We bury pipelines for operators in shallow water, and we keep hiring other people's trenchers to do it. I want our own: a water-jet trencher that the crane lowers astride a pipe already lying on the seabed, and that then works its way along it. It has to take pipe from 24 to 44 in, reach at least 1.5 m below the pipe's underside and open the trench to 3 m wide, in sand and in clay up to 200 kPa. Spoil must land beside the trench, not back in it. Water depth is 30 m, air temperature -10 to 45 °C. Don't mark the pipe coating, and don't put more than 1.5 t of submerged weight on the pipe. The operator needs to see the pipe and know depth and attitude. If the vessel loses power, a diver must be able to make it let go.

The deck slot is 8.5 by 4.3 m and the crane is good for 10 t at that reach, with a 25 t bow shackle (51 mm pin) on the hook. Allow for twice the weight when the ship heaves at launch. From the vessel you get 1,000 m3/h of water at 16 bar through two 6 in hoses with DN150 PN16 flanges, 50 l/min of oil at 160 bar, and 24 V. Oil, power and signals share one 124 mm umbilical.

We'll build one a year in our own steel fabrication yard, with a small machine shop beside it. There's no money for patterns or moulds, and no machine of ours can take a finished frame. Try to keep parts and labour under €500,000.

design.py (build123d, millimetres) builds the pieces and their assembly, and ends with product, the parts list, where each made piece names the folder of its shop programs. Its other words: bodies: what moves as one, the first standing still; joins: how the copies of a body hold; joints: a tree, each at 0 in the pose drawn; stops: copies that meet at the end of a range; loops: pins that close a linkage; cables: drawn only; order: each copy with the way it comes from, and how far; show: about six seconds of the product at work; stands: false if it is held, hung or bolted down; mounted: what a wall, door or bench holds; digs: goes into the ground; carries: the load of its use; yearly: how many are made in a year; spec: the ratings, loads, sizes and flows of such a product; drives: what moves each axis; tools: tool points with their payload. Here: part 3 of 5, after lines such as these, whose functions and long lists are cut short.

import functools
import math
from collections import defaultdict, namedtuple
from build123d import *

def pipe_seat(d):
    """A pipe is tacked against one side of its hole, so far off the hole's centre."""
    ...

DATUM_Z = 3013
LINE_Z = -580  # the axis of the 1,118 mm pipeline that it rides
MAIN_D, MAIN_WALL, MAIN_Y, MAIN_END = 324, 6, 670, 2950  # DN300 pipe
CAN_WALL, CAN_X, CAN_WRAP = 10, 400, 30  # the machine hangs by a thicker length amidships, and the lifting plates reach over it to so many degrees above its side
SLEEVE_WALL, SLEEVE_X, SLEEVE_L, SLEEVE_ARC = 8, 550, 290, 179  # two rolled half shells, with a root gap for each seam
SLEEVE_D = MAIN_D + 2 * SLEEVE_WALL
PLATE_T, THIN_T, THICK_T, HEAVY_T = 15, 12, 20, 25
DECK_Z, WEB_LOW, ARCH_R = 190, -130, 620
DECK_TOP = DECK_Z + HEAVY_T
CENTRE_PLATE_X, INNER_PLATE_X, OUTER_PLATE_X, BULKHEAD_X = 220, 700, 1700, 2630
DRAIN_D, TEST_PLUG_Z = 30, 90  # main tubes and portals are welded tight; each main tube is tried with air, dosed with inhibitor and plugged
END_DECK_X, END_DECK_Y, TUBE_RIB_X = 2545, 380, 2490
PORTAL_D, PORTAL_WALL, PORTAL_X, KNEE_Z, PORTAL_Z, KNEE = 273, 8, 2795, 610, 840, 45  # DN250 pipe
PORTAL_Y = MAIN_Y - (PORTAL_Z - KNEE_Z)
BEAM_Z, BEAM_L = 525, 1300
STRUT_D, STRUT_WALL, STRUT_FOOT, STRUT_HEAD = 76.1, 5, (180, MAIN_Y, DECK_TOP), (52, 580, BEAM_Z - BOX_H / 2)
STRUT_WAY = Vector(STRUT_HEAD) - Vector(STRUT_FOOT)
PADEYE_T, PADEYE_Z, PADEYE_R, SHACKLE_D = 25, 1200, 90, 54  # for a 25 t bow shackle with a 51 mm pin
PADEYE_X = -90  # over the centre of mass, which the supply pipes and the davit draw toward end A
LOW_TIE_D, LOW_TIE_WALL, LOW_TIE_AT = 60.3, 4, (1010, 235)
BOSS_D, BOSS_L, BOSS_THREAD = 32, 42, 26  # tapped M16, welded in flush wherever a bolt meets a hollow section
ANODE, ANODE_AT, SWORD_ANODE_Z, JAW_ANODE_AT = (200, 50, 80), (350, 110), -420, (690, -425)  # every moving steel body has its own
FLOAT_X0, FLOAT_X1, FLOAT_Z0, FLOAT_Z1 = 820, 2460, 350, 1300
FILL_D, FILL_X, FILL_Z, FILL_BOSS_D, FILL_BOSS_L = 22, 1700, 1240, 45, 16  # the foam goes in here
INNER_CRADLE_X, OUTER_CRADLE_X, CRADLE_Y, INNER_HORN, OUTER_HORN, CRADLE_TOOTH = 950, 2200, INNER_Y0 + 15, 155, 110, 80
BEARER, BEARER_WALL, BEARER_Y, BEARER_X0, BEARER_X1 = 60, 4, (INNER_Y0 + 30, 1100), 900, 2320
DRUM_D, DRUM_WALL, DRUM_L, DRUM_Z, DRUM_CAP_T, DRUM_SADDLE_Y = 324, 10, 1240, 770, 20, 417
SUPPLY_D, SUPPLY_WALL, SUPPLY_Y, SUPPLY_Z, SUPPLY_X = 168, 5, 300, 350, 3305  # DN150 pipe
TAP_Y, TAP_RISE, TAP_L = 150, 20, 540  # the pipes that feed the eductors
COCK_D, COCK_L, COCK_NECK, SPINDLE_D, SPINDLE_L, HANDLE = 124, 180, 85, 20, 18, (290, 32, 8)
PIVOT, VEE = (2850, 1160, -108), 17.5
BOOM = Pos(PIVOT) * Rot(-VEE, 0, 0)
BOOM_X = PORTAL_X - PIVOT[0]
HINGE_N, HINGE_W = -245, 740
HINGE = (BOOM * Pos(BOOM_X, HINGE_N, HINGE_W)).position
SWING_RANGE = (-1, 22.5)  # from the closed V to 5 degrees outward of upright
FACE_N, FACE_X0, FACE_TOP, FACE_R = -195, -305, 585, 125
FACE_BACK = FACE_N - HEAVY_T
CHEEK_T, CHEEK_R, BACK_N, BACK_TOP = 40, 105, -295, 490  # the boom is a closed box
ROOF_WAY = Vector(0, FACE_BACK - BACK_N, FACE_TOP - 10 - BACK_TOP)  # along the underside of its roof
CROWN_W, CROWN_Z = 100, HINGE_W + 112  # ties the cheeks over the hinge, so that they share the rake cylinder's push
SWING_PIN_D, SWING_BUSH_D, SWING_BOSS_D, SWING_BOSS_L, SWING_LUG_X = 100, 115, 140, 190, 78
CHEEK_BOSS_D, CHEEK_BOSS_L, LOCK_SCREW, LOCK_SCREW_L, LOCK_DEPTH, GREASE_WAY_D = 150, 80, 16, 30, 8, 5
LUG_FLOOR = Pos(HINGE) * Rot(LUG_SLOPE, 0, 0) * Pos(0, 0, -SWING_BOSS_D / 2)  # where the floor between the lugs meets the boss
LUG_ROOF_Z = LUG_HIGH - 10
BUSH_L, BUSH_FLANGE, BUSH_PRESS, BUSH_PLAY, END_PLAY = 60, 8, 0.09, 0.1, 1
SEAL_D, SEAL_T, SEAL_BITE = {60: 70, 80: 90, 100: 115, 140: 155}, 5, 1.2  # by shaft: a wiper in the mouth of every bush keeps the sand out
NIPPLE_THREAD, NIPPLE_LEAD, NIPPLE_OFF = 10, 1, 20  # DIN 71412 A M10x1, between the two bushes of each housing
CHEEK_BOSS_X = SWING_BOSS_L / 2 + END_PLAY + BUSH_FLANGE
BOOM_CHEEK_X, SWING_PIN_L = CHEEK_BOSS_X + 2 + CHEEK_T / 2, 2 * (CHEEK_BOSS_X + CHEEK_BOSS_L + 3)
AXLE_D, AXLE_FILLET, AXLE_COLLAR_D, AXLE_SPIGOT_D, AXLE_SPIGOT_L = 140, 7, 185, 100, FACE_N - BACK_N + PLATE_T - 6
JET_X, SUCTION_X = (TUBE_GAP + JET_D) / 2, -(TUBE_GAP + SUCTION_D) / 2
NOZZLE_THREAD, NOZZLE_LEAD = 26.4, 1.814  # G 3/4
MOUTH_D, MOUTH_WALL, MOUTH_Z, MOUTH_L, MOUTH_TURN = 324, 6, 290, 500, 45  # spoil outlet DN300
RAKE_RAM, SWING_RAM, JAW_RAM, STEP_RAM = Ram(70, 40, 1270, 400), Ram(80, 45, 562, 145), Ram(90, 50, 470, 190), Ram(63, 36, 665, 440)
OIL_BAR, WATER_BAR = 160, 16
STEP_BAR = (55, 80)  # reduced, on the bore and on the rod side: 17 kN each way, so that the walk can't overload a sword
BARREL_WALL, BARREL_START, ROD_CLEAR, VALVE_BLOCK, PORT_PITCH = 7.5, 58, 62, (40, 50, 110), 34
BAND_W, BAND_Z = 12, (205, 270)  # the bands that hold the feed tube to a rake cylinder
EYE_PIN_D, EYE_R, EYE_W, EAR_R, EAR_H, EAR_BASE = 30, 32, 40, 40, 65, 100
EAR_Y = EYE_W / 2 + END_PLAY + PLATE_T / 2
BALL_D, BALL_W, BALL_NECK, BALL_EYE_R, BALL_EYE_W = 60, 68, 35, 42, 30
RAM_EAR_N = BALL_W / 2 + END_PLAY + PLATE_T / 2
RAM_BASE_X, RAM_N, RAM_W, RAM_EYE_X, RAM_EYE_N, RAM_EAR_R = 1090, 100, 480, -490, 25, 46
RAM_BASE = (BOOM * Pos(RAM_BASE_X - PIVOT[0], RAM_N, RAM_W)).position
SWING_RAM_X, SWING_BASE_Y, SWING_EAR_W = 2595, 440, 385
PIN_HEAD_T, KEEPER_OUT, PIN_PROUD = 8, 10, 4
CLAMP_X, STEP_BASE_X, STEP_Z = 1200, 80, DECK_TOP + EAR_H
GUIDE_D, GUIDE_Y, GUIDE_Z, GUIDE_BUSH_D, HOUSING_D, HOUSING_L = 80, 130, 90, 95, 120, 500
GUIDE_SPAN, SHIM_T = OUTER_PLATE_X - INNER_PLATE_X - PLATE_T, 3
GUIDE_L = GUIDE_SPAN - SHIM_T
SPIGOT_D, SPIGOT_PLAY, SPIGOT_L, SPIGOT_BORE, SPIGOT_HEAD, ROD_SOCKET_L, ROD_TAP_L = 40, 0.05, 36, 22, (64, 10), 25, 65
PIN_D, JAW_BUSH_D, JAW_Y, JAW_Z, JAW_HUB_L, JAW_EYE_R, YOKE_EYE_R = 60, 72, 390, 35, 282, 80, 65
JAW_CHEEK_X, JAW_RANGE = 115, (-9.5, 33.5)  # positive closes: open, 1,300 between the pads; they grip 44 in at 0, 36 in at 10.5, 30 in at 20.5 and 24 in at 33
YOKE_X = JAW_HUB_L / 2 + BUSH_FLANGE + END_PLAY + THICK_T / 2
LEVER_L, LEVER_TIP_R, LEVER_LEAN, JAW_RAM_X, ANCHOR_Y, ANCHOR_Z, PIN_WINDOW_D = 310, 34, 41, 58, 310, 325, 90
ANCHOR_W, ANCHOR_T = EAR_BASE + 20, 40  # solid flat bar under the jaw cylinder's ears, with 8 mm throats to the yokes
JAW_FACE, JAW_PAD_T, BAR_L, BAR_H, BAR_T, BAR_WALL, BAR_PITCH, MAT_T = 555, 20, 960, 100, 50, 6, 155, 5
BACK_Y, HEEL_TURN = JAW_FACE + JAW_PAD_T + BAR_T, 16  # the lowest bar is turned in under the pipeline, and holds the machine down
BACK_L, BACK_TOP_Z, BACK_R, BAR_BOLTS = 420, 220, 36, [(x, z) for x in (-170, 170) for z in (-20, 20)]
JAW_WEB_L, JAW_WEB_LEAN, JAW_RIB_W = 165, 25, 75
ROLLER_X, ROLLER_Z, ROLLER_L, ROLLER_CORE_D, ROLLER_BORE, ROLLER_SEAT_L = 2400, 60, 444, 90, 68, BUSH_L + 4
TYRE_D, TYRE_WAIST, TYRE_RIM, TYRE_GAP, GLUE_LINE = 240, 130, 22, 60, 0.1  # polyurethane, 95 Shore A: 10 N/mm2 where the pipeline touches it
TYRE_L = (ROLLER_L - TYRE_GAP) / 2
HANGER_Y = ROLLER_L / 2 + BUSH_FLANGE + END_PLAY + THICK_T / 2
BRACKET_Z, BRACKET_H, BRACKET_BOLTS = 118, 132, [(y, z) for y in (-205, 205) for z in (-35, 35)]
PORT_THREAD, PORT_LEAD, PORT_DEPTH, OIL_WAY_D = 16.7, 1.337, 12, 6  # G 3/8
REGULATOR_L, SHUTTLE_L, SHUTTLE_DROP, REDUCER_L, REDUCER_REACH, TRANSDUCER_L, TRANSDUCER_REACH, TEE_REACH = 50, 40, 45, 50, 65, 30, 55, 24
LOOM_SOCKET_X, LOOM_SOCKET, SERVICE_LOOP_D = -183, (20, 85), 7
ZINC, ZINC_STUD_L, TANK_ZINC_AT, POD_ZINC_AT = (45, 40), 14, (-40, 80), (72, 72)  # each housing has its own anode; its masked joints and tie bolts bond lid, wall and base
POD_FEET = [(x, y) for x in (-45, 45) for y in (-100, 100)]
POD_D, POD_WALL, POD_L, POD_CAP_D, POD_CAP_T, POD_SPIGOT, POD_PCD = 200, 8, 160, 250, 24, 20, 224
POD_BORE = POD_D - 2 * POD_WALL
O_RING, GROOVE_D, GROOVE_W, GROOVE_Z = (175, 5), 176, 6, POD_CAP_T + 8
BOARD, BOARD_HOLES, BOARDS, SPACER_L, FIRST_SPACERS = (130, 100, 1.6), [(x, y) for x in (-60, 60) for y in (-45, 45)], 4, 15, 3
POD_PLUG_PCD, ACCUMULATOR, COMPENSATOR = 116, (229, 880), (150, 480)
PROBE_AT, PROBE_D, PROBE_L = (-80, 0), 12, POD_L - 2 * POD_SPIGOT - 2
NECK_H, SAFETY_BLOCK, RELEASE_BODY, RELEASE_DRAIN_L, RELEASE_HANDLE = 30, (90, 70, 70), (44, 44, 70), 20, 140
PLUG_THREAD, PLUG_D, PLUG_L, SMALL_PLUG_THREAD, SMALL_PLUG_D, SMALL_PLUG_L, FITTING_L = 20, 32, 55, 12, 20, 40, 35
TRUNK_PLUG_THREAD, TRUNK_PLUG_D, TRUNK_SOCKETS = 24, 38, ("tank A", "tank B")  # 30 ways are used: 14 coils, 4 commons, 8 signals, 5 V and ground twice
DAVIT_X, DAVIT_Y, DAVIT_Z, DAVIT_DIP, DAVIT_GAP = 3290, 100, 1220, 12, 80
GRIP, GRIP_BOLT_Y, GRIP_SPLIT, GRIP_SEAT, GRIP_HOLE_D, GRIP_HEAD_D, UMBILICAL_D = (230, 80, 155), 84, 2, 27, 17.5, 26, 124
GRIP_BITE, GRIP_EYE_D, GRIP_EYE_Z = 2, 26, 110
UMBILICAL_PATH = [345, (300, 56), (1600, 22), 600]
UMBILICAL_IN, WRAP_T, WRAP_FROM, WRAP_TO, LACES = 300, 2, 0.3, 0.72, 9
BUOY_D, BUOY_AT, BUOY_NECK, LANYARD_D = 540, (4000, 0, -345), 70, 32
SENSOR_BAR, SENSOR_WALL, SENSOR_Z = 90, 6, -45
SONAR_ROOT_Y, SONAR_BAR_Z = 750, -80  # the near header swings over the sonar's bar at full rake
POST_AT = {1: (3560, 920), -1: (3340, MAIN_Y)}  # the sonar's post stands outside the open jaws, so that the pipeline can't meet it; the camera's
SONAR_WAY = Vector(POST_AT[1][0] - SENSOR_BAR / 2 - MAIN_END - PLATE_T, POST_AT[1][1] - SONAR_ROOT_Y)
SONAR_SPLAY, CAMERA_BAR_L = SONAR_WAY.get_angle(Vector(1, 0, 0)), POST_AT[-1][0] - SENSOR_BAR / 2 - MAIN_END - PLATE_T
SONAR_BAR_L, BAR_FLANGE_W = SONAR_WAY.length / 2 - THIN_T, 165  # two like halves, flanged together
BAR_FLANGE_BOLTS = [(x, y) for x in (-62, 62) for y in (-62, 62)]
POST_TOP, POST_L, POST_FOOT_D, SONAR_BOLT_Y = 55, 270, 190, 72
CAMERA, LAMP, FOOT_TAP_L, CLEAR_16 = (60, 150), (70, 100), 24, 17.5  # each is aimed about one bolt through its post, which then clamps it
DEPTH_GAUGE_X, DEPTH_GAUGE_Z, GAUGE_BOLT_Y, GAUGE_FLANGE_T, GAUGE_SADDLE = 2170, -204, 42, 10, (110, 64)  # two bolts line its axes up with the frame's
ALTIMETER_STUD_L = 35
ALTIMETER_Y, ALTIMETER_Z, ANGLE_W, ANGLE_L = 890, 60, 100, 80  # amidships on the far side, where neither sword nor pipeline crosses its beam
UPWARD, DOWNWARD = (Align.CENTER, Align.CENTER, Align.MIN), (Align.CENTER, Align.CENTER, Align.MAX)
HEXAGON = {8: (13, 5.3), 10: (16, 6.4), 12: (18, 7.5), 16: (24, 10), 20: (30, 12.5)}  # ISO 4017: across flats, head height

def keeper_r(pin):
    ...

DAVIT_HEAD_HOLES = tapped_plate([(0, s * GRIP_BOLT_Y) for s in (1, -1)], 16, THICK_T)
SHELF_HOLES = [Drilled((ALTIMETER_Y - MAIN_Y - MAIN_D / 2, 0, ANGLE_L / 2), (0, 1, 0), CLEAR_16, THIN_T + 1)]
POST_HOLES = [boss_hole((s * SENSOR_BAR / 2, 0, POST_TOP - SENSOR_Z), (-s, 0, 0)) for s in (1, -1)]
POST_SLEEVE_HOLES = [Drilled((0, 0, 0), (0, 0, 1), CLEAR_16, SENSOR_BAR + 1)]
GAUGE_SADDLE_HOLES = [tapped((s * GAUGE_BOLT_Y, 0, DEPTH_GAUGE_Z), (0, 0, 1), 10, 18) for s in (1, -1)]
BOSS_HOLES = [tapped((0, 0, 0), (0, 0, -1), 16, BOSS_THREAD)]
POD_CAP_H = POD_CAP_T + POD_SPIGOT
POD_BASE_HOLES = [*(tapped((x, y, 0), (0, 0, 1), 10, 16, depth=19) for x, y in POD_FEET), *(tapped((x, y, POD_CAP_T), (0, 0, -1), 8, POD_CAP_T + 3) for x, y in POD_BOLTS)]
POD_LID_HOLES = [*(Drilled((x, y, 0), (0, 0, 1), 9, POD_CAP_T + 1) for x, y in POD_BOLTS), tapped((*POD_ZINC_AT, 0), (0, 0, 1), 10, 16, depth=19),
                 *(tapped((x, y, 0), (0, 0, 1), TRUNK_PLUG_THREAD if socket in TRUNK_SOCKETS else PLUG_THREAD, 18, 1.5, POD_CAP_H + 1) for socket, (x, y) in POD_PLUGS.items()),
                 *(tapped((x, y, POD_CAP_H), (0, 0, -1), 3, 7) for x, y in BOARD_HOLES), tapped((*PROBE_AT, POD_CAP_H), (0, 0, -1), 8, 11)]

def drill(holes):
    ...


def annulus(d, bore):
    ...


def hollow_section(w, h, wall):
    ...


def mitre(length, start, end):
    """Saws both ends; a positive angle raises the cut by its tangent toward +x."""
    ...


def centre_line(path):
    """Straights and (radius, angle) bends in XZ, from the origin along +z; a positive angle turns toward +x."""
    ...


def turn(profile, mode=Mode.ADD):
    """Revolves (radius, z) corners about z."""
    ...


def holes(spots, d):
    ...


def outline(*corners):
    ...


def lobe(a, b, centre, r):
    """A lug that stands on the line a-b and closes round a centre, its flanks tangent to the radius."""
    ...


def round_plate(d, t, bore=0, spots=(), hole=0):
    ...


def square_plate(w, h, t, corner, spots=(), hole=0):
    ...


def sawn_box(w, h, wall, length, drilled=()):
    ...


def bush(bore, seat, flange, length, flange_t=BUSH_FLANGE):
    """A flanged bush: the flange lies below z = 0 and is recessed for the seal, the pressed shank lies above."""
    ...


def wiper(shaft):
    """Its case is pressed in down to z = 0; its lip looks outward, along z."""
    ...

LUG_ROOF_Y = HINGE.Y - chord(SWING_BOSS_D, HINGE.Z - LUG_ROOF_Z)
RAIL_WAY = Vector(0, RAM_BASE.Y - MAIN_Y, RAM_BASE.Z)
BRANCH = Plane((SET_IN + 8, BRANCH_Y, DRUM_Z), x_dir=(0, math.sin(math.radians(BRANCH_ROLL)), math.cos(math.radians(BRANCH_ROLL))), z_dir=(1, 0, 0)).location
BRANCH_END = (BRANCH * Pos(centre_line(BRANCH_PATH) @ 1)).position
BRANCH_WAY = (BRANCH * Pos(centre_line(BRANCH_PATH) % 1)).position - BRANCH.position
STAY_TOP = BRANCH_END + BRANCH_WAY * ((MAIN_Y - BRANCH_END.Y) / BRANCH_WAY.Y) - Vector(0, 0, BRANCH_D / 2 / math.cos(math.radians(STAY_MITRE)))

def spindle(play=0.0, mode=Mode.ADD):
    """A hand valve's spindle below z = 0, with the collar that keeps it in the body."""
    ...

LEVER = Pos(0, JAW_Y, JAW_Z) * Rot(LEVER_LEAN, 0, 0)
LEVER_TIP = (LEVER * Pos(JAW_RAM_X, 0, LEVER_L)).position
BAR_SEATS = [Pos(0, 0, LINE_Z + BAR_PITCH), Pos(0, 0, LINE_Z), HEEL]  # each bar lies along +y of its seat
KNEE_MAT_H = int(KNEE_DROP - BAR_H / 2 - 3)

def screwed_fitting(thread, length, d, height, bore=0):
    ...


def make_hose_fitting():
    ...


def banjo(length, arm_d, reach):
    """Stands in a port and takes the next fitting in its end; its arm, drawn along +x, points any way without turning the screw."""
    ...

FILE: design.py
def make_reducing_valve():
    """Its setting screw and lock nut stand on the end of its arm."""
    with BuildPart() as p:
        banjo(REDUCER_L, 22, REDUCER_REACH - 15)
        with BuildSketch(Plane.YZ.offset(REDUCER_REACH - 15)):
            with Locations((0, REDUCER_L / 2)):
                RegularPolygon(6.5, 6, major_radius=False)
        extrude(amount=5)
        with Locations((REDUCER_REACH, 0, REDUCER_L / 2)):
            Cylinder(4, 10, rotation=(0, 90, 0), align=DOWNWARD)
    return p.part


def make_pressure_transducer():
    with BuildPart() as p:
        banjo(TRANSDUCER_L, 19, TRANSDUCER_REACH)
    return p.part


def make_hose_tee():
    """Its branch, drawn along +x, swivels."""
    with BuildPart() as p:
        add(make_hose_fitting())
        with Locations((6, 0, FITTING_L - 14)):
            Cylinder(7, TEE_REACH - 6, rotation=(0, 90, 0), align=UPWARD)
    return p.part


def make_housing_anode():
    with BuildPart() as p:
        Cylinder(5, ZINC_STUD_L, align=DOWNWARD)
        Cylinder(ZINC[0] / 2, ZINC[1], align=UPWARD)
        with BuildSketch(Plane.XY.offset(ZINC[1])):
            RegularPolygon(8.5, 6, major_radius=False)
        extrude(amount=8)
    return p.part


def make_loom_socket():
    """The coils' wires end in its side, and the plug of the lid's service loop latches in its top."""
    with BuildPart() as p:
        Cylinder(4, 10, align=DOWNWARD)
        Cylinder(LOOM_SOCKET[0] / 2, LOOM_SOCKET[1], align=UPWARD)
    return p.part


def make_fill_plug():
    return screwed_fitting(NOZZLE_THREAD, FILL_BOSS_L - 3, 38, 10)


def make_grease_nipple():
    with BuildPart() as p:
        with BuildSketch():
            RegularPolygon(5.5, 6, major_radius=False)
        extrude(amount=3)
        turn([(0, -5.5), (NIPPLE_THREAD / 2, -5.5), (NIPPLE_THREAD / 2, 3), (2.4, 5), (2.4, 6.5), (3.25, 8), (2, 10.5), (0, 10.5)])
    return p.part


def make_port_plug():
    return screwed_fitting(PORT_THREAD, PORT_DEPTH - 2, 26, 10)


def make_connector():
    return screwed_fitting(PLUG_THREAD, 14, PLUG_D, PLUG_L)


def make_trunk_connector():
    return screwed_fitting(TRUNK_PLUG_THREAD, 14, TRUNK_PLUG_D, PLUG_L)


def make_sensor_connector():
    return screwed_fitting(SMALL_PLUG_THREAD, 14, SMALL_PLUG_D, SMALL_PLUG_L)


def make_pod_tube():
    outer, bore = POD_D / 2, POD_BORE / 2
    with BuildPart() as p:
        turn([(bore + 1.2, 0), (outer, 0), (outer, POD_L), (bore + 1.2, POD_L), (bore, POD_L - 3), (bore, 3)])
    return p.part


def pod_cap(drilled):
    rim, spigot = POD_CAP_D / 2, POD_BORE / 2 - 0.05
    with BuildPart() as p:
        turn([(0, 0), (rim - 1, 0), (rim, 1), (rim, POD_CAP_T), (spigot, POD_CAP_T), (spigot, GROOVE_Z), (GROOVE_D / 2, GROOVE_Z), (GROOVE_D / 2, GROOVE_Z + GROOVE_W), (spigot, GROOVE_Z + GROOVE_W),
              (spigot, POD_CAP_H - 1), (spigot - 1, POD_CAP_H), (0, POD_CAP_H)])
        drill(drilled)
    return p.part


def make_pod_base():
    return pod_cap(POD_BASE_HOLES)


def make_pod_lid():
    return pod_cap(POD_LID_HOLES)


def make_o_ring():
    with BuildPart() as p:
        Torus((O_RING[0] + O_RING[1]) / 2, O_RING[1] / 2)
    return p.part


def make_driver_board():
    with BuildPart() as p:
        with BuildSketch():
            Rectangle(BOARD[0], BOARD[1])
            holes(BOARD_HOLES, 3.2)
        extrude(amount=BOARD[2])
    return p.part


def make_board_spacer():
    with BuildPart() as p:
        with BuildSketch():
            RegularPolygon(2.75, 6, major_radius=False)
        extrude(amount=SPACER_L)
        Cylinder(1.5, 6, align=DOWNWARD)
        with Locations((0, 0, SPACER_L)):
            Hole(1.5, 8)
    return p.part


def make_leak_probe():
    """Hangs from the lid, with its contacts just off the pod's floor."""
    with BuildPart() as p:
        Cylinder(4, 8, align=DOWNWARD)
        Cylinder(PROBE_D / 2, PROBE_L, align=UPWARD)
    return p.part


def oil_vessel(d, height, port=False):
    """Stands on two screws; its port is on top."""
    with BuildPart() as p:
        Cylinder(d / 2, height, align=UPWARD)
        fillet(p.edges().sort_by(Axis.Z)[-1], d / 3)
        with Locations((0, 0, height)):
            Cylinder(16, NECK_H, align=UPWARD)
        with Locations(*((x, 0, 0) for x, y in POD_FEET if y > 0)):
            Hole(5, 20)
        if port:
            with Locations((0, 0, height + NECK_H)):
                Hole(PORT_THREAD / 2, PORT_DEPTH)
    return p.part


def make_accumulator():
    return oil_vessel(*ACCUMULATOR, port=True)


def make_safety_block():
    """P and T come in on its -x side, the gauge looks along +y, and the knobs of shut-off and dump stand on +x."""
    length, width, height = SAFETY_BLOCK
    with BuildPart() as p:
        Cylinder(PORT_THREAD / 2, PORT_DEPTH - 2, align=DOWNWARD)
        Box(*SAFETY_BLOCK, align=UPWARD)
        for s, r in ((-1, 10), (1, 14)):
            with Locations(*(Plane((s * length / 2, y, height / 2), z_dir=(s, 0, 0)) for y in (-width / 4, width / 4))):
                Cylinder(r, 25, align=UPWARD)
        with Locations(Plane((0, width / 2, height / 2), z_dir=(0, 1, 0))):
            Cylinder(31.5, 30, align=UPWARD)
        with Locations((0, 0, height)):
            Hole(PORT_THREAD / 2, PORT_DEPTH)
    return p.part


def make_release_valve():
    """The spindle stands along x; two hoses leave the tee on its top, and while it is shut they drain by the third port, on its -x side."""
    length, width, height = RELEASE_BODY
    with BuildPart() as p:
        Cylinder(PORT_THREAD / 2, PORT_DEPTH - 2, align=DOWNWARD)
        Box(*RELEASE_BODY, align=UPWARD)
        with Locations((0, 0, height - 10)):
            Cylinder(9, width + 30, rotation=(90, 0, 0))
        with Locations(Plane((-length / 2, 0, height / 2), z_dir=(-1, 0, 0))):
            Cylinder(9, RELEASE_DRAIN_L, align=UPWARD)
        with Locations(Plane((length / 2, 0, height / 2), z_dir=(1, 0, 0))):
            spindle(0.05, Mode.SUBTRACT)
    return p.part


def make_release_handle():
    """A tee for a gloved hand."""
    with BuildPart() as p:
        spindle()
        Cylinder(SPINDLE_D / 2 + 3, 70, align=UPWARD)
        with Locations((0, 0, 70)):
            Cylinder(9, RELEASE_HANDLE, rotation=(0, 90, 0))
    return p.part


def make_compensator():
    return oil_vessel(*COMPENSATOR)


# ---- Davit and sensors


DAVIT = Pos(DAVIT_X, -DAVIT_Y, DAVIT_Z) * Rot(0, DAVIT_DIP, 0)  # on the axis of the umbilical, in its grip


def make_davit_arm():
    tip, heel, chin = ((DAVIT * Pos(x, 0, -GRIP[2] - THICK_T - drop)).position - Vector(PORTAL_X, 0, PORTAL_Z) for x, drop in ((45, 0), (-170, 0), (45, 60)))
    with BuildPart() as p:
        with BuildSketch(Plane.XZ):
            outline((70, -110), (chin.X, chin.Z), (tip.X, tip.Z), (heel.X, heel.Z), (20, 130))
            holes([(0, 0)], PORTAL_D)
            Polygon((190, 50), (380, 160), (280, 190), (150, 130), align=None, mode=Mode.SUBTRACT)
        extrude(amount=THIN_T / 2, both=True)
    return p.part


def make_davit_head():
    with BuildPart() as p:
        with BuildSketch(Plane.XZ):
            RectangleRounded(GRIP[1] + 10, GRIP[0] - 10, 10)
        extrude(amount=THICK_T / 2, both=True)
        drill(DAVIT_HEAD_HOLES)
    return p.part


def make_umbilical_grip():
    """Half of the split block that two bolts draw shut on the umbilical."""
    w, t, h = GRIP
    with BuildPart() as p:
        with BuildSketch(Plane.XZ) as s:
            outline((-w / 2, GRIP_SPLIT), (w / 2, GRIP_SPLIT), (w / 2, h), (-w / 2, h))
            fillet(s.vertices().group_by(Axis.Y)[-1], 60)
            holes([(0, 0)], UMBILICAL_D - GRIP_BITE)
            holes([(0, GRIP_EYE_Z)], GRIP_EYE_D)
        extrude(amount=t / 2, both=True)
        with Locations(*((s * GRIP_BOLT_Y, 0, h) for s in (1, -1))):
            CounterBoreHole(GRIP_HOLE_D / 2, GRIP_HEAD_D / 2, h - GRIP_SEAT)
    return p.part


def make_umbilical():
    with BuildPart() as p:
        with BuildSketch():
            Circle(UMBILICAL_D / 2)
        sweep(path=centre_line(UMBILICAL_PATH))
    return p.part


def make_umbilical_wrap():
    """Chafe tape, wound on and laced."""
    line = centre_line(UMBILICAL_PATH).trim(WRAP_FROM, WRAP_TO)
    with BuildPart() as p:
        sweep(Plane(line @ 0, z_dir=line % 0) * annulus(UMBILICAL_D + 2 * WRAP_T, UMBILICAL_D), path=line)
        for k in range(LACES):
            at = (k + 0.5) / LACES
            with Locations(Plane(line @ at + Vector(0, UMBILICAL_D / 2 + 1, 0), z_dir=(0, 1, 0), x_dir=line % at)):
                Box(14, 56, 10, align=UPWARD)
    return p.part


def make_buoy():
    r = BUOY_D / 2
    with BuildPart() as p:
        Sphere(r)
        Cylinder(r + 4, 14)
        Cylinder(BUOY_NECK / 2, r + 70, align=UPWARD)
        with Locations((0, 0, r + 70)):
            Cylinder(BUOY_NECK / 2 + 18, 16)
    return p.part


def make_sonar_bar():
    with BuildPart() as p:
        extrude(hollow_section(SENSOR_BAR, SENSOR_BAR, SENSOR_WALL).moved(Pos(0, 0, -SENSOR_BAR)), amount=SONAR_BAR_L + 2 * SENSOR_BAR)
        mitre(SONAR_BAR_L, SONAR_SPLAY, 0)
    return p.part


def make_bar_flange():
    return square_plate(BAR_FLANGE_W, BAR_FLANGE_W, THIN_T, 15, BAR_FLANGE_BOLTS, 13.5)


def make_camera_bar():
    return sawn_box(SENSOR_BAR, SENSOR_BAR, SENSOR_WALL, CAMERA_BAR_L)

def make_sensor_post():
    return sawn_box(SENSOR_BAR, SENSOR_BAR, SENSOR_WALL, POST_L, POST_HOLES)


def make_post_foot():
    return round_plate(POST_FOOT_D, THIN_T, DRAIN_D, [(0, s * SONAR_BOLT_Y) for s in (1, -1)], 12)


def make_sonar():
    with BuildPart() as p:
        turn([(0, 0), (POST_FOOT_D / 2, 0), (POST_FOOT_D / 2, 25), (62, 170), (45, 170), (45, 290), (40, 290), (40, 365), (25, 380), (0, 380)])
        with Locations((0, 0, 70)):
            Cylinder(16, 115, rotation=(0, -90, 0), align=UPWARD)
        with Locations(*((0, s * SONAR_BOLT_Y, 0) for s in (1, -1))):
            Hole(5, 20)
    return p.part


def foot_mounted(d, length):
    """A round housing across its foot, which is tapped M16."""
    with BuildPart() as p:
        Cylinder(BOSS_D / 2, 30, align=UPWARD)
        with Locations((0, 0, 25 + d / 2)):
            Cylinder(d / 2, length, rotation=(0, 90, 0))
        with Locations(-Plane.XY):
            Hole(8, FOOT_TAP_L)
    return p.part


def make_post_sleeve():
    """Welded flush through a post, so that the bolt doesn't crush it."""
    with BuildPart() as p:
        Cylinder(BOSS_D / 2, SENSOR_BAR, align=UPWARD)
        drill(POST_SLEEVE_HOLES)
    return p.part


def make_camera():
    return foot_mounted(*CAMERA)


def make_lamp():
    return foot_mounted(*LAMP)


def make_thread_boss():
    with BuildPart() as p:
        Cylinder(BOSS_D / 2, BOSS_L, align=DOWNWARD)
        drill(BOSS_HOLES)
    return p.part


def make_altimeter_shelf():
    with BuildPart() as p:
        with BuildSketch():
            outline((0, 0), (ANGLE_W, 0), (ANGLE_W, THIN_T), (THIN_T, THIN_T), (THIN_T, ANGLE_W), (0, ANGLE_W))
        extrude(amount=ANGLE_L)
        drill(SHELF_HOLES)
    return p.part


def make_gauge_saddle():
    """Stands across the underside of a main tube; its lower edge is levelled with the frame."""
    with BuildPart() as p:
        with BuildSketch(Plane.XZ):
            with Locations((0, DEPTH_GAUGE_Z)):
                Rectangle(*GAUGE_SADDLE, align=(Align.CENTER, Align.MIN))
            holes([(0, 0)], MAIN_D)
        extrude(amount=THICK_T / 2, both=True)
        drill(GAUGE_SADDLE_HOLES)
    return p.part


def hanging_sensor():
    """The housing, which hangs from z = 0, with its socket on the -x side."""
    turn([(0, 0), (18, 0), (18, 120), (28, 130), (28, 215), (22, 222), (0, 222)])
    with Locations((0, 0, 25)):
        Cylinder(12, 45, rotation=(0, -90, 0), align=UPWARD)


def make_altimeter():
    """Its stud passes through the shelf and takes a nut, so that the housing needn't turn."""
    with BuildPart() as p:
        hanging_sensor()
        Cylinder(8, ALTIMETER_STUD_L, align=DOWNWARD)
    return p.part


def make_depth_gauge():
    with BuildPart() as p:
        hanging_sensor()
        with BuildSketch():
            SlotCenterToCenter(2 * GAUGE_BOLT_Y, 24, rotation=90)
            holes([(0, s * GAUGE_BOLT_Y) for s in (1, -1)], 10.5)
        extrude(amount=GAUGE_FLANGE_T)
    return p.part


# ---- Cylinders and fasteners


def eye(ball):
    r, w = (BALL_EYE_R, BALL_EYE_W) if ball else (EYE_R, EYE_W)
    Cylinder(r, w, rotation=(90, 0, 0))


def eye_seat(ball):
    if ball:
        Sphere(BALL_D / 2 + 0.05, rotation=(90, 0, 0), mode=Mode.SUBTRACT)
    else:
        Cylinder(EYE_PIN_D / 2, 2 * EYE_W, rotation=(90, 0, 0), mode=Mode.SUBTRACT)


def barrel(ram, ball=False):
    """Base eye at the origin; the block on its +x side holds the load valves, both ports and the transducer's socket."""
    outer, bore, top = ram.bore / 2 + BARREL_WALL, ram.bore / 2, ram.closed - ROD_CLEAR - 50 * ball
    with BuildPart() as p:
        eye(ball)
        Box(46, BALL_EYE_W, BARREL_START, align=UPWARD)
        turn([(0, BARREL_START), (outer, BARREL_START), (outer, top - 45), (outer + 3, top - 45), (outer + 3, top), (ram.rod / 2 + 0.1, top), (ram.rod / 2 + 0.1, top - 30), (bore, top - 30), (bore, BARREL_START + 12), (0, BARREL_START + 12)])
        with Locations((outer - 5 + VALVE_BLOCK[0] / 2, 0, BARREL_START + 10)):
            Box(*VALVE_BLOCK, align=UPWARD)
        with Locations((outer + 4, 0, BARREL_START + 20)):
            Cylinder(6, top - BARREL_START - 50, align=UPWARD)
        for z in BAND_Z if ball else ():
            with BuildSketch(Plane.XY.offset(z)):
                lobe((0, -outer - 1.5), (0, outer + 1.5), (outer + 4, 0), 7.5)
                Circle(outer + 1.5)
                Circle(bore, mode=Mode.SUBTRACT)
            extrude(amount=BAND_W)
        eye_seat(ball)
    return p.part


def piston_rod(ram, ball=False):
    """Rod eye at the origin; the piston ends the stroke both ways."""
    foot, head = BARREL_START + 12 - ram.closed, -ROD_CLEAR - 50 * ball - 30 - ram.stroke
    with BuildPart() as p:
        eye(ball)
        turn([(0, foot), (ram.bore / 2 - 0.1, foot), (ram.bore / 2 - 0.1, head), (ram.rod / 2, head), (ram.rod / 2, -ROD_CLEAR + 8), (BALL_EYE_W / 2 - 1, -ROD_CLEAR + 16), (BALL_EYE_W / 2 - 1, -20), (0, -20)])
        eye_seat(ball)
    return p.part


def make_eye_ball():
    with BuildPart() as p:
        Sphere(BALL_D / 2)
        Cylinder(BALL_NECK / 2, BALL_W)
        Hole(EYE_PIN_D / 2)
    return p.part


@functools.cache
def hex_bolt(size, length):
    flats, head = HEXAGON[size]
    with BuildPart() as p:
        with BuildSketch():
            RegularPolygon(flats / 2, 6, major_radius=False)
        extrude(amount=head)
        Cylinder(size / 2, length, align=DOWNWARD)
    return p.part


def cap_screw(size, length):
    with BuildPart() as p:
        Cylinder({3: 2.75, 16: 12}[size], size, align=UPWARD)
        Cylinder(size / 2, length, align=DOWNWARD)
    return p.part


def set_screw(size, length):
    with BuildPart() as p:
        turn([(0, 0), (size / 2, 0), (size / 2, 0.6 - length), (size / 2 - 0.6, -length), (0, -length)])
    return p.part


def lock_nut(size):
    flats, height = HEXAGON[size][0], {12: 10.8, 16: 14.8, 20: 18}[size]
    with BuildPart() as p:
        with BuildSketch():
            RegularPolygon(flats / 2, 6, major_radius=False)
        extrude(amount=height)
        Cylinder(flats * 0.45, height + 0.3 * size, align=UPWARD)
        Hole(size / 2)
    return p.part


# ---- Where each copy goes, how it is joined, and in which order

X, Y, Z, ORIGIN = Vector(1, 0, 0), Vector(0, 1, 0), Vector(0, 0, 1), Vector()
PLACES, BODIES, JOINS, ORDER = defaultdict(list), defaultdict(list), [], []
JOINTS, LOOPS, STOPS, DRIVES, TOOLS, CABLES = [], [], [], [], [], []
ACROSS, FLAT = Rot(0, 0, 90), Rot(-90, 0, 0)  # a plate drawn in (y, z); a plate drawn in (x, y)


def along(at, z, x):
    return Plane(at, x_dir=x, z_dir=z).location


def spot(place, *at):
    return (place * Pos(*at)).position


def heading(place, way):
    return spot(place, way) - place.position


def figures(vector):
    return [round(v, 4) + 0.0 for v in vector]


class Station:
    """A frame on one body, at one corner: end -1 is turned about Z to end A, hand -1 is mirrored across the pipeline."""

    def __init__(self, body, steps, end=1, hand=1, frame=Location()):
        self.body, self.steps, self.end, self.hand, self.frame = body, steps, end, hand, frame
        self.handed = " mirrored" if hand < 0 else ""
        self.label = f"{'A' if end < 0 else 'B'} {'near' if end * hand < 0 else 'far'}"

    def child(self, body=None, steps=None, frame=Location(), hand=1):
        return Station(body or self.body, self.steps if steps is None else steps, self.end, self.hand * hand, self.frame * frame)

    def world(self, place):
        here = self.frame * place
        (x, y, z), (a, b, c) = here.position, here.orientation
        return Pos(0, 0, DATUM_Z) * Rot(0, 0, 90 - 90 * self.end) * Location((x, y * self.hand, z), (a * self.hand, b, c * self.hand))

    def point(self, *at):
        return figures(self.world(Pos(*at)).position)

    def local(self, at):
        """A point of the product in the frame of this corner."""
        return Vector(at[0] * self.end, at[1] * self.end * self.hand, at[2] - DATUM_Z)

    def way(self, way):
        return figures((self.world(Pos(Vector(way) * 1000)).position - self.world(Location()).position).normalized())

    def axis(self, way):
        return self.way(Vector(way) * self.hand)

    def via(self, at, way):
        return [self.body, self.point(Vector(at)), self.way(way)]

    def run(self, d, *corners):
        """The way of a cable through these corners, each rounded to 3.4 diameters."""
        corners = [Vector(corner) for corner in corners]
        ways = [(b - a).normalized() for a, b in zip(corners, corners[1:])]
        stops = [(corners[0], ways[0])]
        for corner, before, after in zip(corners[1:], ways, ways[1:]):
            half = math.radians(before.get_angle(after)) / 2
            if half > 0.01:
                cut, sag = 3.4 * d * math.tan(half), 3.4 * d * (1 / math.cos(half) - 1)
                stops += [(corner - before * cut, before), *[(corner + (after - before).normalized() * sag, before + after)] * (half > 0.4), (corner + after * cut, after)]
        return [self.via(*stop) for stop in (*stops, (corners[-1], ways[-1]))]

    def place(self, piece, place, **joins):
        PLACES[piece].append(self.world(place))
        name = f"{piece}-{len(PLACES[piece])}"
        BODIES[self.body].append(name)
        JOINS.extend([name, other, how] for how, others in joins.items() for other in ([others] if isinstance(others, str) else others))
        return name

    def step(self, names, way, travel=None):
        """way is the side that they come from, or a list of moves from their place outward."""
        if isinstance(way, list):
            self.steps.append({"put": list(names), "path": [figures(Vector(self.way(move)) * move.length) for move in way]})
        else:
            self.steps.append({"put": list(names), "from": self.way(way), "travel": travel})

    def put(self, piece, place, way=Z, travel=300, **joins):
        name = self.place(piece, place, **joins)
        self.step([name], way, travel)
        return name

    def lay(self, piece, place, how, **joins):
        name = self.place(piece, place, **joins)
        self.steps.append({"put": [name], "in_place": how})
        return name

    def screw(self, piece, spots, way, travel):
        """Screws whose heads bear at these spots and look along way."""
        names = [self.place(piece, Plane(at, z_dir=way).location) for at in spots]
        for name in names:
            self.step([name], way, travel)
        return names

    def bring(self, group, name, way, travel=None):
        self.steps.append({"group": name, "steps": group.steps})
        self.step(["@" + name], way, travel)

    def pin(self, piece, d, at, way, keeper, travel, clear=()):
        self.put(piece, along(at, way, keeper), [-way * travel, *clear])
        self.put("Keeper bolt", Plane(at + keeper * keeper_r(d) - way * PIN_HEAD_T, z_dir=-way).location, [-way * (travel if clear else 30), *clear])

    def fork(self, at, up, axis, base):
        return [self.put("Ear", along(at + axis * (s * EAR_Y), up, axis.cross(up)), up, 100, weld=base) for s in (1, -1)]

    def eye_pin(self, at, up, axis, clear=()):
        self.pin("Eye pin", EYE_PIN_D, at - axis * (EAR_Y + PLATE_T / 2), axis, -up, 85, clear)

    def sealed_bush(self, piece, wiper, housing, at, out):
        """Pressed in as far as its flange, at the housing's face."""
        bush = self.put(piece, Plane(at, z_dir=-out).location, out, 100, press=housing)
        self.put(wiper, Plane(at + out * (BUSH_FLANGE - SEAL_T), z_dir=out).location, out, 20, press=bush)

    def bushes(self, piece, wiper, housing, at, axis, length, nipple, clear=()):
        """nipple leads from the housing's axis to its grease hole."""
        for s in (1, -1):
            self.sealed_bush(piece, wiper, housing, at + axis * (s * length / 2), axis * s)
        self.put("Grease nipple", Plane(at - axis * NIPPLE_OFF + nipple, z_dir=nipple).location, [nipple.normalized() * 15, *clear])

    def thread_bosses(self, spots, way, wall):
        for at in spots:
            self.put("Thread boss", Plane(at, z_dir=way).location, way, 60, weld=wall)


def cylinder(base, moved, kind, ram, foot, tip, axis, name, way, travel=None, ball=False):
    """Hangs a cylinder between foot on base's body and tip on moved's; all is given in base's frame."""
    out = (tip - foot).normalized()
    length, up = (tip - foot).length, axis.cross(out)
    at = along(foot, out, up)
    shell, rod = base.child(f"{name} barrel"), base.child(f"{name} rod")
    unit = [shell.place(f"{kind} barrel", at), rod.place(f"{kind} rod", along(tip, out, up))]
    if ball:
        unit += [base.place("Eye ball", Plane(foot, z_dir=axis).location), base.child(moved.body).place("Eye ball", Plane(tip, z_dir=axis).location)]
    base.step(unit, way, travel)
    JOINTS.append({"name": f"{name} trunnion", "type": "ball" if ball else "hinge", "on": base.body, "moves": shell.body, "at": base.point(foot), "axis": base.axis(axis), "range": [-15, 15]})
    JOINTS.append({"name": f"{name} stroke", "type": "slide", "on": shell.body, "moves": rod.body, "at": base.point(tip), "axis": base.way(out), "range": [round(ram.closed - length, 2), round(ram.closed + ram.stroke - length, 2)]})
    LOOPS.append({"between": [rod.body, moved.body], "at": base.point(tip), "axis": base.axis(axis), **({"type": "ball"} if ball else {})})
    PORTS[name] = shell.child(frame=at), ram
    return unit[:2]


def drive(joint, unit, ram, lever, speed, bars=(OIL_BAR, OIL_BAR)):
    """Rated on the rod side of the piston, peak on the full bore; the load valves are the brake."""
    push, pull = (bar / 10 * math.pi * (ram.bore**2 - rod**2) / 4 for bar, rod in zip(bars, (0, ram.rod)))
    DRIVES.append({"joint": joint, "by": unit, "rated": round(pull * lever, -2), "peak": round(push * lever, -2), "speed": speed, "brake": True})


PORTS = {}
frame = Station("frame", ORDER)
ENDS = [Station("frame", ORDER, end) for end in (-1, 1)]
CORNERS = [Station("frame", ORDER, end, hand) for end in (-1, 1) for hand in (1, -1)]
END_A = ENDS[0]

# The frame is welded in a jig, plate by plate from the middle outward.
cans = {s: frame.place("Centre can", along((-CAN_X, s * MAIN_Y, 0), X, Z)) for s in (-1, 1)}
frame.step(cans.values(), Z, 400)
centre_plates = [e.put("Lifting plate", Pos(CENTRE_PLATE_X, 0, 0) * ACROSS, X, CAN_X, weld=list(cans.values())) for e in ENDS]
tubes = {c.label: c.put("Main tube", along((CAN_X, MAIN_Y, 0), X, Z), X, 100, weld=cans[c.end * c.hand]) for c in CORNERS}
sleeves = {}  # the inner and the outer half shell
for e in ENDS:
    for hand in (1, -1):
        at = along((SLEEVE_X, hand * MAIN_Y, 0), X, Z)
        sleeves[e.child(hand=hand).label] = [e.put("Tube sleeve", at * Rot(0, 0, 90 * s - SLEEVE_ARC / 2), Y * -s, 200, weld=tubes[e.child(hand=hand).label]) for s in (hand, -hand)]
outer_plates, bulkheads, end_plates = {}, {}, {}
for e in ENDS:
    both_tubes = [tubes[c.label] for c in CORNERS if c.end == e.end]
    inner = e.put("Sleeve plate", Pos(INNER_PLATE_X, 0, 0) * ACROSS, X, MAIN_END, weld=[sleeves[c.label][0] for c in CORNERS if c.end == e.end])
    outer_plates[e.end] = e.put("Cross plate", Pos(OUTER_PLATE_X, 0, 0) * ACROSS, X, MAIN_END - OUTER_PLATE_X + 50, weld=both_tubes)
    for hand in (1, -1):
        e.put("Tube rib", Pos(TUBE_RIB_X, hand * MAIN_Y, pipe_seat(MAIN_D)) * ACROSS, X, 500, weld=tubes[e.child(hand=hand).label])
    bulkheads[e.end] = e.put("Bulkhead", Pos(BULKHEAD_X, 0, 0) * ACROSS, X, 400, weld=both_tubes)
    end_plates[e.end] = e.put("End plate", Pos(MAIN_END + PLATE_T / 2, 0, 0) * ACROSS, X, 100, weld=both_tubes)
    for s in (1, -1):
        e.put("End rib", Pos((BULKHEAD_X + PLATE_T / 2 + MAIN_END) / 2, s * HANGER_Y, DECK_Z / 2), weld=[bulkheads[e.end], end_plates[e.end]])
    for plate, x, way in ((inner, INNER_PLATE_X - PLATE_T / 2, -X), (outer_plates[e.end], OUTER_PLATE_X + PLATE_T / 2, X)):
        for s in (1, -1):
            e.put("Anode", along((x, s * ANODE_AT[0], ANODE_AT[1]), way, Y), way, 100, weld=plate)
    e.put("Tray", Pos((OUTER_PLATE_X + BULKHEAD_X) / 2, 0, DECK_Z + THIN_T / 2) * FLAT, weld=[outer_plates[e.end], bulkheads[e.end]])

centre_deck = frame.put("Centre deck", Pos(0, 0, DECK_TOP - THICK_T / 2) * FLAT, weld=centre_plates)
for e in ENDS:
    e.fork(Vector(STEP_BASE_X, 0, STEP_Z), Z, Y, centre_deck)
struts = [c.put("Lifting strut", along(STRUT_FOOT, STRUT_WAY, STRUT_WAY.cross(Z).cross(STRUT_WAY) * -1), weld=centre_deck) for c in CORNERS]
beam = frame.put("Lifting beam", along((0, -BEAM_L / 2, BEAM_Z), Y, X), weld=struts)
padeye = frame.put("Padeye", Pos(0, 0, DRUM_Z), weld=beam)
for s in (1, -1):
    frame.put("Padeye cheek", Pos(PADEYE_X, s * (PADEYE_T + THICK_T) / 2, PADEYE_Z), Y * s, 100, weld=padeye)
drums = {}
for c in CORNERS[2:]:
    drum_saddle = c.put("Drum saddle", Pos(0, DRUM_SADDLE_Y, DRUM_Z), weld=beam)
    drums[c.hand] = c.put("Half drum" + c.handed, along((0, PADEYE_T / 2, DRUM_Z), Y, Z), Y, 100, weld=[padeye, drum_saddle])
    c.put("Drum cap", Pos(0, (DRUM_L + DRUM_CAP_T) / 2, DRUM_Z), Y, 100, weld=drums[c.hand])

SUPPLY_FACE, STEM_Z = SUPPLY_X + 7, SUPPLY_Z - pipe_seat(SUPPLY_D)
supply_saddle = END_A.put("Supply saddle", Pos(MAIN_END + PLATE_T / 2, 0, 0) * ACROSS, weld=end_plates[-1])
for c in CORNERS[:2]:
    supply = c.put("Supply pipe", along((SUPPLY_X, SUPPLY_Y, SUPPLY_Z), -X, Z), X, 100, weld=[drums[-c.hand], supply_saddle])
    c.put("Supply flange", Pos(SUPPLY_FACE - THICK_T / 2, SUPPLY_Y, STEM_Z) * ACROSS, X, 100, weld=supply)

TAP_WAY = Vector(math.cos(math.radians(TAP_RISE)), 0, math.sin(math.radians(TAP_RISE)))
TAP_AT = Vector(0, TAP_Y, DRUM_Z) + TAP_WAY * (DRUM_D / 2 - 20)
TAP_END = TAP_AT + TAP_WAY * (TAP_L + COCK_L)


def build_tap(c, drum):
    """The feed to one eductor, with its hand valve shut."""
    name, neck = f"tap {c.label}", TAP_END - TAP_WAY * (COCK_L / 2) + Y * COCK_NECK
    tap = c.put("Tap pipe", along(TAP_AT, TAP_WAY, Y), TAP_WAY, 100, weld=drum)
    unit = [c.child(name).place("Valve handle", along(neck, Y, TAP_WAY.cross(Y))), c.place("Ball valve", along(TAP_AT + TAP_WAY * TAP_L, TAP_WAY, Y), weld=tap)]
    c.step(unit, TAP_WAY, 100)
    c.put("Hose nipple", along(TAP_END, TAP_WAY, Y), TAP_WAY, 100, weld=unit[1])
    JOINTS.append({"name": name, "type": "hinge", "on": "frame", "moves": name, "at": c.point(neck), "axis": c.axis(Y), "range": [0, 90], "holds_by": unit})


cradles, decks, legs, bearers, hinge_bosses = {}, {}, {}, {}, {}
for c in CORNERS:
    main, drum = tubes[c.label], drums[c.end * c.hand]
    branch, outward = c.put("Branch bend", BRANCH, X, 100, weld=drum), Vector(BRANCH_WAY.X, BRANCH_WAY.Y, 0)
    c.put("Branch stay", along((STAY_TOP.X, MAIN_Y, SLEEVE_D / 2), Z, outward), Y, 300, weld=[*sleeves[c.label], branch])
    c.put("Hose union", along(BRANCH_END, BRANCH_WAY, BRANCH_WAY.cross(Z)), BRANCH_WAY, 100, weld=branch)
    build_tap(c, drum)
    cradles[c.label] = [c.put(piece, Pos(x, 0, 0) * ACROSS, weld=main) for piece, x in (("Inner cradle", INNER_CRADLE_X), ("Outer cradle", OUTER_CRADLE_X))]
    bearers[c.label] = [c.put("Bearer", along((BEARER_X0, y, FLOAT_Z0 - BEARER / 2), X, Y), weld=cradles[c.label]) for y in BEARER_Y]
    for s in (1, -1):
        c.put("Ram ear", BOOM * Pos(RAM_BASE_X - PIVOT[0], RAM_N + s * RAM_EAR_N, RAM_W), X, 100, weld=cradles[c.label][0])
    decks[c.label] = c.put("End deck", Pos((END_DECK_X + MAIN_END + PLATE_T) / 2, (END_DECK_Y + MAIN_Y + DECK_Z) / 2, DECK_Z + HEAVY_T / 2) * FLAT, Y, 600, weld=[bulkheads[c.end], end_plates[c.end]])
    c.fork(Vector(SWING_RAM_X, SWING_BASE_Y, DECK_TOP + EAR_H), Z, X, decks[c.label])
    leg = c.put("Portal leg", along((PORTAL_X, MAIN_Y, DECK_TOP), Z, -Y), weld=decks[c.label])
    legs[c.label] = c.put("Portal shoulder", along((PORTAL_X, MAIN_Y, KNEE_Z), Z - Y, -Z - Y), weld=leg)
    lugs = [c.put("Hinge lug", Pos(PORTAL_X + s * SWING_LUG_X, 0, 0) * ACROSS, Y, 100, weld=leg) for s in (1, -1)]
    covers = [c.put("Hinge floor", LUG_FLOOR * Pos(0, 0, -PLATE_T / 2) * FLAT, Y, 500, weld=[leg, *lugs]),
              c.put("Hinge roof", Pos(PORTAL_X, LUG_ROOF_Y, LUG_ROOF_Z - PLATE_T / 2) * FLAT, Y, 500, weld=[leg, *lugs])]
    hinge_bosses[c.label] = c.put("Hinge boss", along(HINGE - X * (SWING_BOSS_L / 2), X, Y), X, SWING_BOSS_L + 20, weld=lugs + covers)
portal_tops = {e.end: e.put("Portal top", along((PORTAL_X, PORTAL_Y, PORTAL_Z), -Y, -Z), weld=[legs[c.label] for c in CORNERS if c.end == e.end]) for e in ENDS}
for s, side in ((-1, "near"), (1, "far")):
    arms = [cradles[f"{end} {side}"][0] for end in "AB"]
    rails = [frame.put(piece, along((THIN_T / 2 - INNER_CRADLE_X, s * y, z), X, Z), -Z, 300, weld=arms) for piece, (y, z) in (("Side rail", (RAM_BASE.Y, RAM_BASE.Z)), ("Lower rail", LOW_TIE_AT))]
    frame.child(hand=s).put("Rail brace", along((0, MAIN_Y, 0), RAIL_WAY, X), RAIL_WAY.cross(X), 300, weld=[rails[0], *(sleeves[f"{end} {side}"][1] for end in "AB")])

# End A carries the davit and the sensor posts. Its frame is turned, so +y is the near side.
davit_arms = [END_A.put("Davit arm", Pos(PORTAL_X, -DAVIT_Y + s * DAVIT_GAP / 2, PORTAL_Z), X + Z * 0.3, 200, weld=portal_tops[-1]) for s in (1, -1)]
END_A.put("Davit head", DAVIT * Pos(0, 0, -GRIP[2] - THICK_T / 2) * FLAT, weld=davit_arms)
SONAR_JOINT = along(Vector(MAIN_END + PLATE_T, SONAR_ROOT_Y, SONAR_BAR_Z) + SONAR_WAY / 2, SONAR_WAY, Z.cross(SONAR_WAY))


def weld_post(c, arm):
    x, y = POST_AT[c.hand]
    post = c.put("Sensor post", along((x, y, POST_TOP), -Z, -Y), X, 100, weld=arm)
    c.put("Post foot", Pos(x, y, POST_TOP - POST_L - THIN_T / 2) * FLAT, -Z, 100, weld=post)
    c.put("Post sleeve", along((x, y - SENSOR_BAR / 2, SENSOR_Z), Y, X), Y, SENSOR_BAR + 20, weld=post)


def weld_half_bar(c, turned, base=()):
    """Half of the sonar's bar with its flange: the root, or turned end for end, the half that carries the post."""
    joint = SONAR_JOINT * Rot(0, turned, 0)
    arm = c.put("Sonar bar", joint * Pos(0, 0, -THIN_T - SONAR_BAR_L), X, 100, weld=base)
    c.put("Bar flange", joint * Pos(0, 0, -THIN_T / 2) * FLAT, heading(joint, Z), 100, weld=arm)
    return arm


weld_half_bar(END_A, 0, end_plates[-1])
weld_post(CORNERS[1], CORNERS[1].put("Camera bar", along((MAIN_END + PLATE_T, MAIN_Y, SENSOR_Z), X, Y), X, 100, weld=end_plates[-1]))
frame.put("Gauge saddle", Pos(DEPTH_GAUGE_X, -MAIN_Y, 0) * ACROSS, -Z, 100, weld=tubes["B near"])
frame.put("Altimeter shelf", along((ANGLE_L / 2, MAIN_Y + MAIN_D / 2, ALTIMETER_Z + THIN_T), -X, Y), [Y * 30, Z * -400], weld=cans[1])
for c in CORNERS:
    c.screw("Port plug", [(MAIN_END + PLATE_T, MAIN_Y, TEST_PLUG_Z)], X, 30)


def build_jaw(carriage, turned):
    """One jaw, on the +y side of a carriage that is turned by so many degrees."""
    side = carriage.child(frame=Rot(0, 0, turned))
    name = f"jaw {carriage.label[0]} {'near' if side.point(0, 1, 0)[1] < 0 else 'far'}"
    jaw, pivot, neck = side.child(name, []), Vector(0, JAW_Y, JAW_Z), -Z.rotate(Axis.X, JAW_WEB_LEAN)
    hub = jaw.put("Jaw hub", along(pivot - X * (JAW_HUB_L / 2), X, -Y))
    for s in (-1, 1):
        jaw.put("Jaw lever", LEVER * Pos(JAW_RAM_X + s * EAR_Y, 0, 0) * ACROSS, X, 200, weld=hub)
    cheeks = [jaw.put("Jaw cheek", Pos(s * JAW_CHEEK_X, 0, 0) * ACROSS, X * s, 100, weld=hub) for s in (1, -1)]
    back = jaw.put("Jaw back", Location(), -Y, 100, weld=cheeks)
    jaw.put("Jaw web", along(pivot + neck * (JAW_EYE_R + 5 + JAW_WEB_L / 2), neck, X), X.cross(neck), 200, weld=cheeks)
    jaw.put("Jaw rib", Pos(0, BACK_Y + THIN_T + JAW_RIB_W / 2, LINE_Z) * FLAT, Y, 200, weld=[back, *cheeks])
    jaw.put("Anode", along((JAW_CHEEK_X - HEAVY_T / 2, *JAW_ANODE_AT), -X, Z), Y, 200, weld=cheeks[0])
    jaw.bushes("Clamp bush", "Jaw wiper", hub, pivot, X, JAW_HUB_L, Y * -HOUSING_D / 2)
    jaw.put("Jaw mat", Pos(0, BACK_Y - MAT_T / 2, LINE_Z + BAR_PITCH / 2), -Y, 100, glue=back)
    for seat, s in zip(BAR_SEATS[1:], (-1, 1)):
        jaw.put("Knee mat", seat * Pos(0, BACK_Y - MAT_T / 2, s * (BAR_H + KNEE_MAT_H + 2) / 2), -heading(seat, Y), 100, glue=back)
    for seat in BAR_SEATS:
        seated = jaw.child(frame=seat)
        bench = seated.child(steps=[])
        bar = bench.put("Jaw bar", along((-BAR_L / 2, BACK_Y - BAR_T / 2, 0), X, Y))
        bench.thread_bosses([(x, BACK_Y, z) for x, z in BAR_BOLTS], Y, bar)
        bench.put("Jaw pad", Pos(0, JAW_FACE + JAW_PAD_T / 2, 0), -Y, 60, glue=bar)
        seated.bring(bench, f"lined {bar}", -Y, 100)
        seated.screw("Bar bolt", [(x, BACK_Y + THIN_T, z) for x, z in BAR_BOLTS], Y, 50)
    foot = Vector(JAW_RAM_X, -ANCHOR_Y, ANCHOR_Z)
    unit = cylinder(side, jaw, "Jaw cylinder", JAW_RAM, foot, LEVER_TIP, X, name, [Z * -45, Y * 900])
    side.eye_pin(foot, -Z, -X)
    drive(name, unit, JAW_RAM, (pivot - LEVER_TIP).cross((LEVER_TIP - foot).normalized()).X / 1000, 4)
    JOINTS.append({"name": name, "type": "hinge", "on": carriage.body, "moves": name, "at": side.point(pivot), "axis": side.axis(-X), "range": list(JAW_RANGE)})
    return side, jaw


def build_clamp(e):
    name = f"carriage {e.label[0]}"
    carriage = e.child(name, [], Pos(CLAMP_X, 0, 0))
    yokes = [carriage.put("Yoke", Pos(-YOKE_X, 0, 0) * ACROSS)]
    housings = [carriage.put("Guide housing", along((-HOUSING_L / 2, s * GUIDE_Y, GUIDE_Z), X, -Z), X, 150, weld=yokes) for s in (1, -1)]
    bars = [carriage.put("Anchor bar", along((THICK_T / 2 - YOKE_X, s * ANCHOR_Y, ANCHOR_Z + EAR_H + ANCHOR_T / 2), X, Y), X, 100, weld=yokes) for s in (1, -1)]
    for s, bar in zip((1, -1), bars):
        carriage.fork(Vector(-s * JAW_RAM_X, s * ANCHOR_Y, ANCHOR_Z), -Z, X, bar)
    carriage.put("Yoke", Pos(YOKE_X, 0, 0) * ACROSS, X, 150, weld=housings + bars)
    carriage.put("Anode", Pos(0, ANCHOR_Y, ANCHOR_Z + EAR_H + ANCHOR_T), weld=bars[0])
    step_eye = Vector(-YOKE_X - THICK_T / 2 - EAR_H, 0, STEP_Z)
    carriage.fork(step_eye, -X, Y, yokes)
    for s, housing in zip((1, -1), housings):
        carriage.bushes("Guide bush", "Guide wiper", housing, Vector(0, s * GUIDE_Y, GUIDE_Z), X, HOUSING_L, Z * -HOUSING_D / 2)
    for side, jaw in [build_jaw(carriage, turned) for turned in (0, 180)]:
        side.bring(jaw, jaw.body, Y, 400)
        side.pin("Jaw pin", PIN_D, Vector(-YOKE_X - THICK_T / 2, JAW_Y, JAW_Z), X, Z, 370)
        jaw.child(steps=side.steps).eye_pin(LEVER_TIP, heading(LEVER, Z), -X)
    rods = carriage.child("frame")
    rods.step([rods.place("Guide rod", along((-GUIDE_SPAN / 2, s * GUIDE_Y, GUIDE_Z), X, Z)) for s in (1, -1)], X, GUIDE_L)
    foot, tip = Vector(STEP_BASE_X, 0, STEP_Z), step_eye + X * CLAMP_X
    unit = cylinder(e, carriage, "Step cylinder", STEP_RAM, foot, tip, -Y, f"step {e.label[0]}", [X * 250, Z * 1500])
    e.eye_pin(foot, Z, Y, [X * 250, Z * 300, Y * 85, Z * 1200])
    e.bring(carriage, name, -Z, 900)
    for s in (1, -1):
        e.put("Rod shim", Pos(CLAMP_X + (GUIDE_SPAN - SHIM_T) / 2, s * GUIDE_Y, GUIDE_Z) * ACROSS, -Z, 200)
    for s in (1, -1):
        seats = [Vector(CLAMP_X + s * (GUIDE_SPAN / 2 + PLATE_T), k * GUIDE_Y, GUIDE_Z) for k in (1, -1)]
        for at in seats:
            e.put("Rod spigot", along(at, X * -s, Z), X * s, 50)
        e.screw("Rod bolt", [at + X * (s * SPIGOT_HEAD[1]) for at in seats], X * s, 90)
    carriage.child(steps=ORDER).eye_pin(step_eye, -X, Y)
    JOINTS.append({"name": f"step {e.label[0]}", "type": "slide", "on": "frame", "moves": name, "at": e.point(CLAMP_X, GUIDE_Y, GUIDE_Z), "axis": [1, 0, 0], "range": [-STEP_RAM.stroke / 2, STEP_RAM.stroke / 2]})
    drive(f"step {e.label[0]}", unit, STEP_RAM, 1, 150, STEP_BAR)  # at a friction of 0.15 to 0.05 in the bushes, 10 to 14 kN of this reach the jaws


def build_roller(e):
    bracket = e.child(steps=[])
    plate = bracket.put("Roller bracket", Pos(BULKHEAD_X - (PLATE_T + THICK_T) / 2, 0, BRACKET_Z) * ACROSS)
    for s in (1, -1):
        bracket.put("Roller hanger", Pos(ROLLER_X, s * HANGER_Y, ROLLER_Z), -X, 100, weld=plate)
    roller, centre = bracket.child(f"roller {e.label[0]}", []), Vector(ROLLER_X, 0, ROLLER_Z)
    core = roller.put("Top roller", along(centre - Y * (ROLLER_L / 2), Y, -X))
    for s in (1, -1):
        roller.put("Roller tyre", along(centre + Y * (s * TYRE_GAP / 2), Y * s, X), Y * s, TYRE_L + 20, glue=core)
    roller.bushes("Clamp bush", "Jaw wiper", core, centre, Y, ROLLER_L, X * -ROLLER_CORE_D / 2)
    bracket.bring(roller, f"lined {core}", -Z, 400)
    bracket.pin("Roller pin", PIN_D, Vector(ROLLER_X, HANGER_Y + THICK_T / 2, ROLLER_Z), -Y, X, 520)
    e.bring(bracket, roller.body, -Z, 500)
    e.screw("Bracket bolt", [(BULKHEAD_X + PLATE_T / 2, y, BRACKET_Z + z) for y, z in BRACKET_BOLTS], X, 50)
    JOINTS.append({"name": roller.body, "type": "hinge", "on": "frame", "moves": roller.body, "at": e.point(ROLLER_X, 0, ROLLER_Z), "axis": [0, 1, 0]})

def build_boom(c):
    name = f"swing {c.label}"
    boom = c.child(f"boom {c.label}", [], BOOM)
    face = boom.put("Boom face", Pos(0, FACE_N - HEAVY_T / 2, 0))
    cheeks = [boom.put("Boom cheek", Pos(BOOM_X + s * BOOM_CHEEK_X, 0, 0) * ACROSS, -Y, 100, weld=face) for s in (1, -1)]
    back = boom.put("Boom back", Pos(0, BACK_N - PLATE_T / 2, 0), -Y, 100, weld=cheeks)
    out = X.cross(ROOF_WAY).normalized()
    boom.put("Boom roof", along(Vector(BOOM_X, BACK_N, BACK_TOP) + ROOF_WAY / 2 + out * (PLATE_T / 2), ROOF_WAY, X), out, 300, weld=[face, back, *cheeks])
    crown = boom.put("Boom crown", Pos(BOOM_X, HINGE_N, CROWN_Z + THICK_T / 2) * FLAT, Z, 100, weld=cheeks)
    boom.put("Anode", Pos(BOOM_X, HINGE_N, CROWN_Z + THICK_T), weld=crown)
    hinge = Vector(BOOM_X, HINGE_N, HINGE_W)
    eyes = [boom.put("Cheek boss", along(hinge + X * (s * CHEEK_BOSS_X), X * s, Z), X * s, 100, weld=cheek) for s, cheek in zip((1, -1), cheeks)]
    boom.put("Stub axle", along((0, FACE_N - AXLE_SPIGOT_L, 0), Y, X), Y, 150, weld=[face, back])
    ear = Vector(SWING_RAM_X - PIVOT[0], FACE_BACK - EAR_H, SWING_EAR_W)
    boom.fork(ear, -Y, X, face)
    for s, housing in zip((1, -1), eyes):
        boom.sealed_bush("Hinge bush", "Hinge wiper", housing, hinge + X * (s * CHEEK_BOSS_X), X * -s)
        boom.put("Hinge wiper", along(hinge + X * (s * (CHEEK_BOSS_X + CHEEK_BOSS_L - SEAL_T - 1)), X * s, Z), X * s, 20, press=housing)
    c.bring(boom, boom.body, Y, 500)
    boom = boom.child(steps=ORDER)
    c.put("Hinge pin", along(HINGE - X * (SWING_PIN_L / 2), X, Y), X, SWING_PIN_L + 20)
    c.screw("Lock screw", [HINGE + Y * (SWING_PIN_D / 2 - LOCK_DEPTH + LOCK_SCREW_L)], Y, 50)
    for s in (1, -1):
        c.screw("Grease nipple", [HINGE + X * (s * SWING_PIN_L / 2)], X * s, 15)
    foot, tip = Vector(SWING_RAM_X, SWING_BASE_Y, DECK_TOP + EAR_H), spot(BOOM, ear)
    unit = cylinder(c, boom, "Swing cylinder", SWING_RAM, foot, tip, X, name, Z, 400)
    c.eye_pin(foot, Z, X)
    boom.eye_pin(ear, -Y, X)
    JOINTS.append({"name": name, "type": "hinge", "on": "frame", "moves": boom.body, "at": c.point(HINGE), "axis": c.axis(X), "range": list(SWING_RANGE)})
    drive(name, unit, SWING_RAM, (HINGE - tip).cross((tip - foot).normalized()).length / 1000, 2)
    return boom


MOUTH_WAY = Vector(0, math.sin(math.radians(MOUTH_TURN)), math.cos(math.radians(MOUTH_TURN)))
MOUTH_UP = X.cross(MOUTH_WAY)
RIM = along(Vector(SUCTION_X, 0, MOUTH_Z) + MOUTH_WAY * MOUTH_L, MOUTH_WAY, MOUTH_UP)
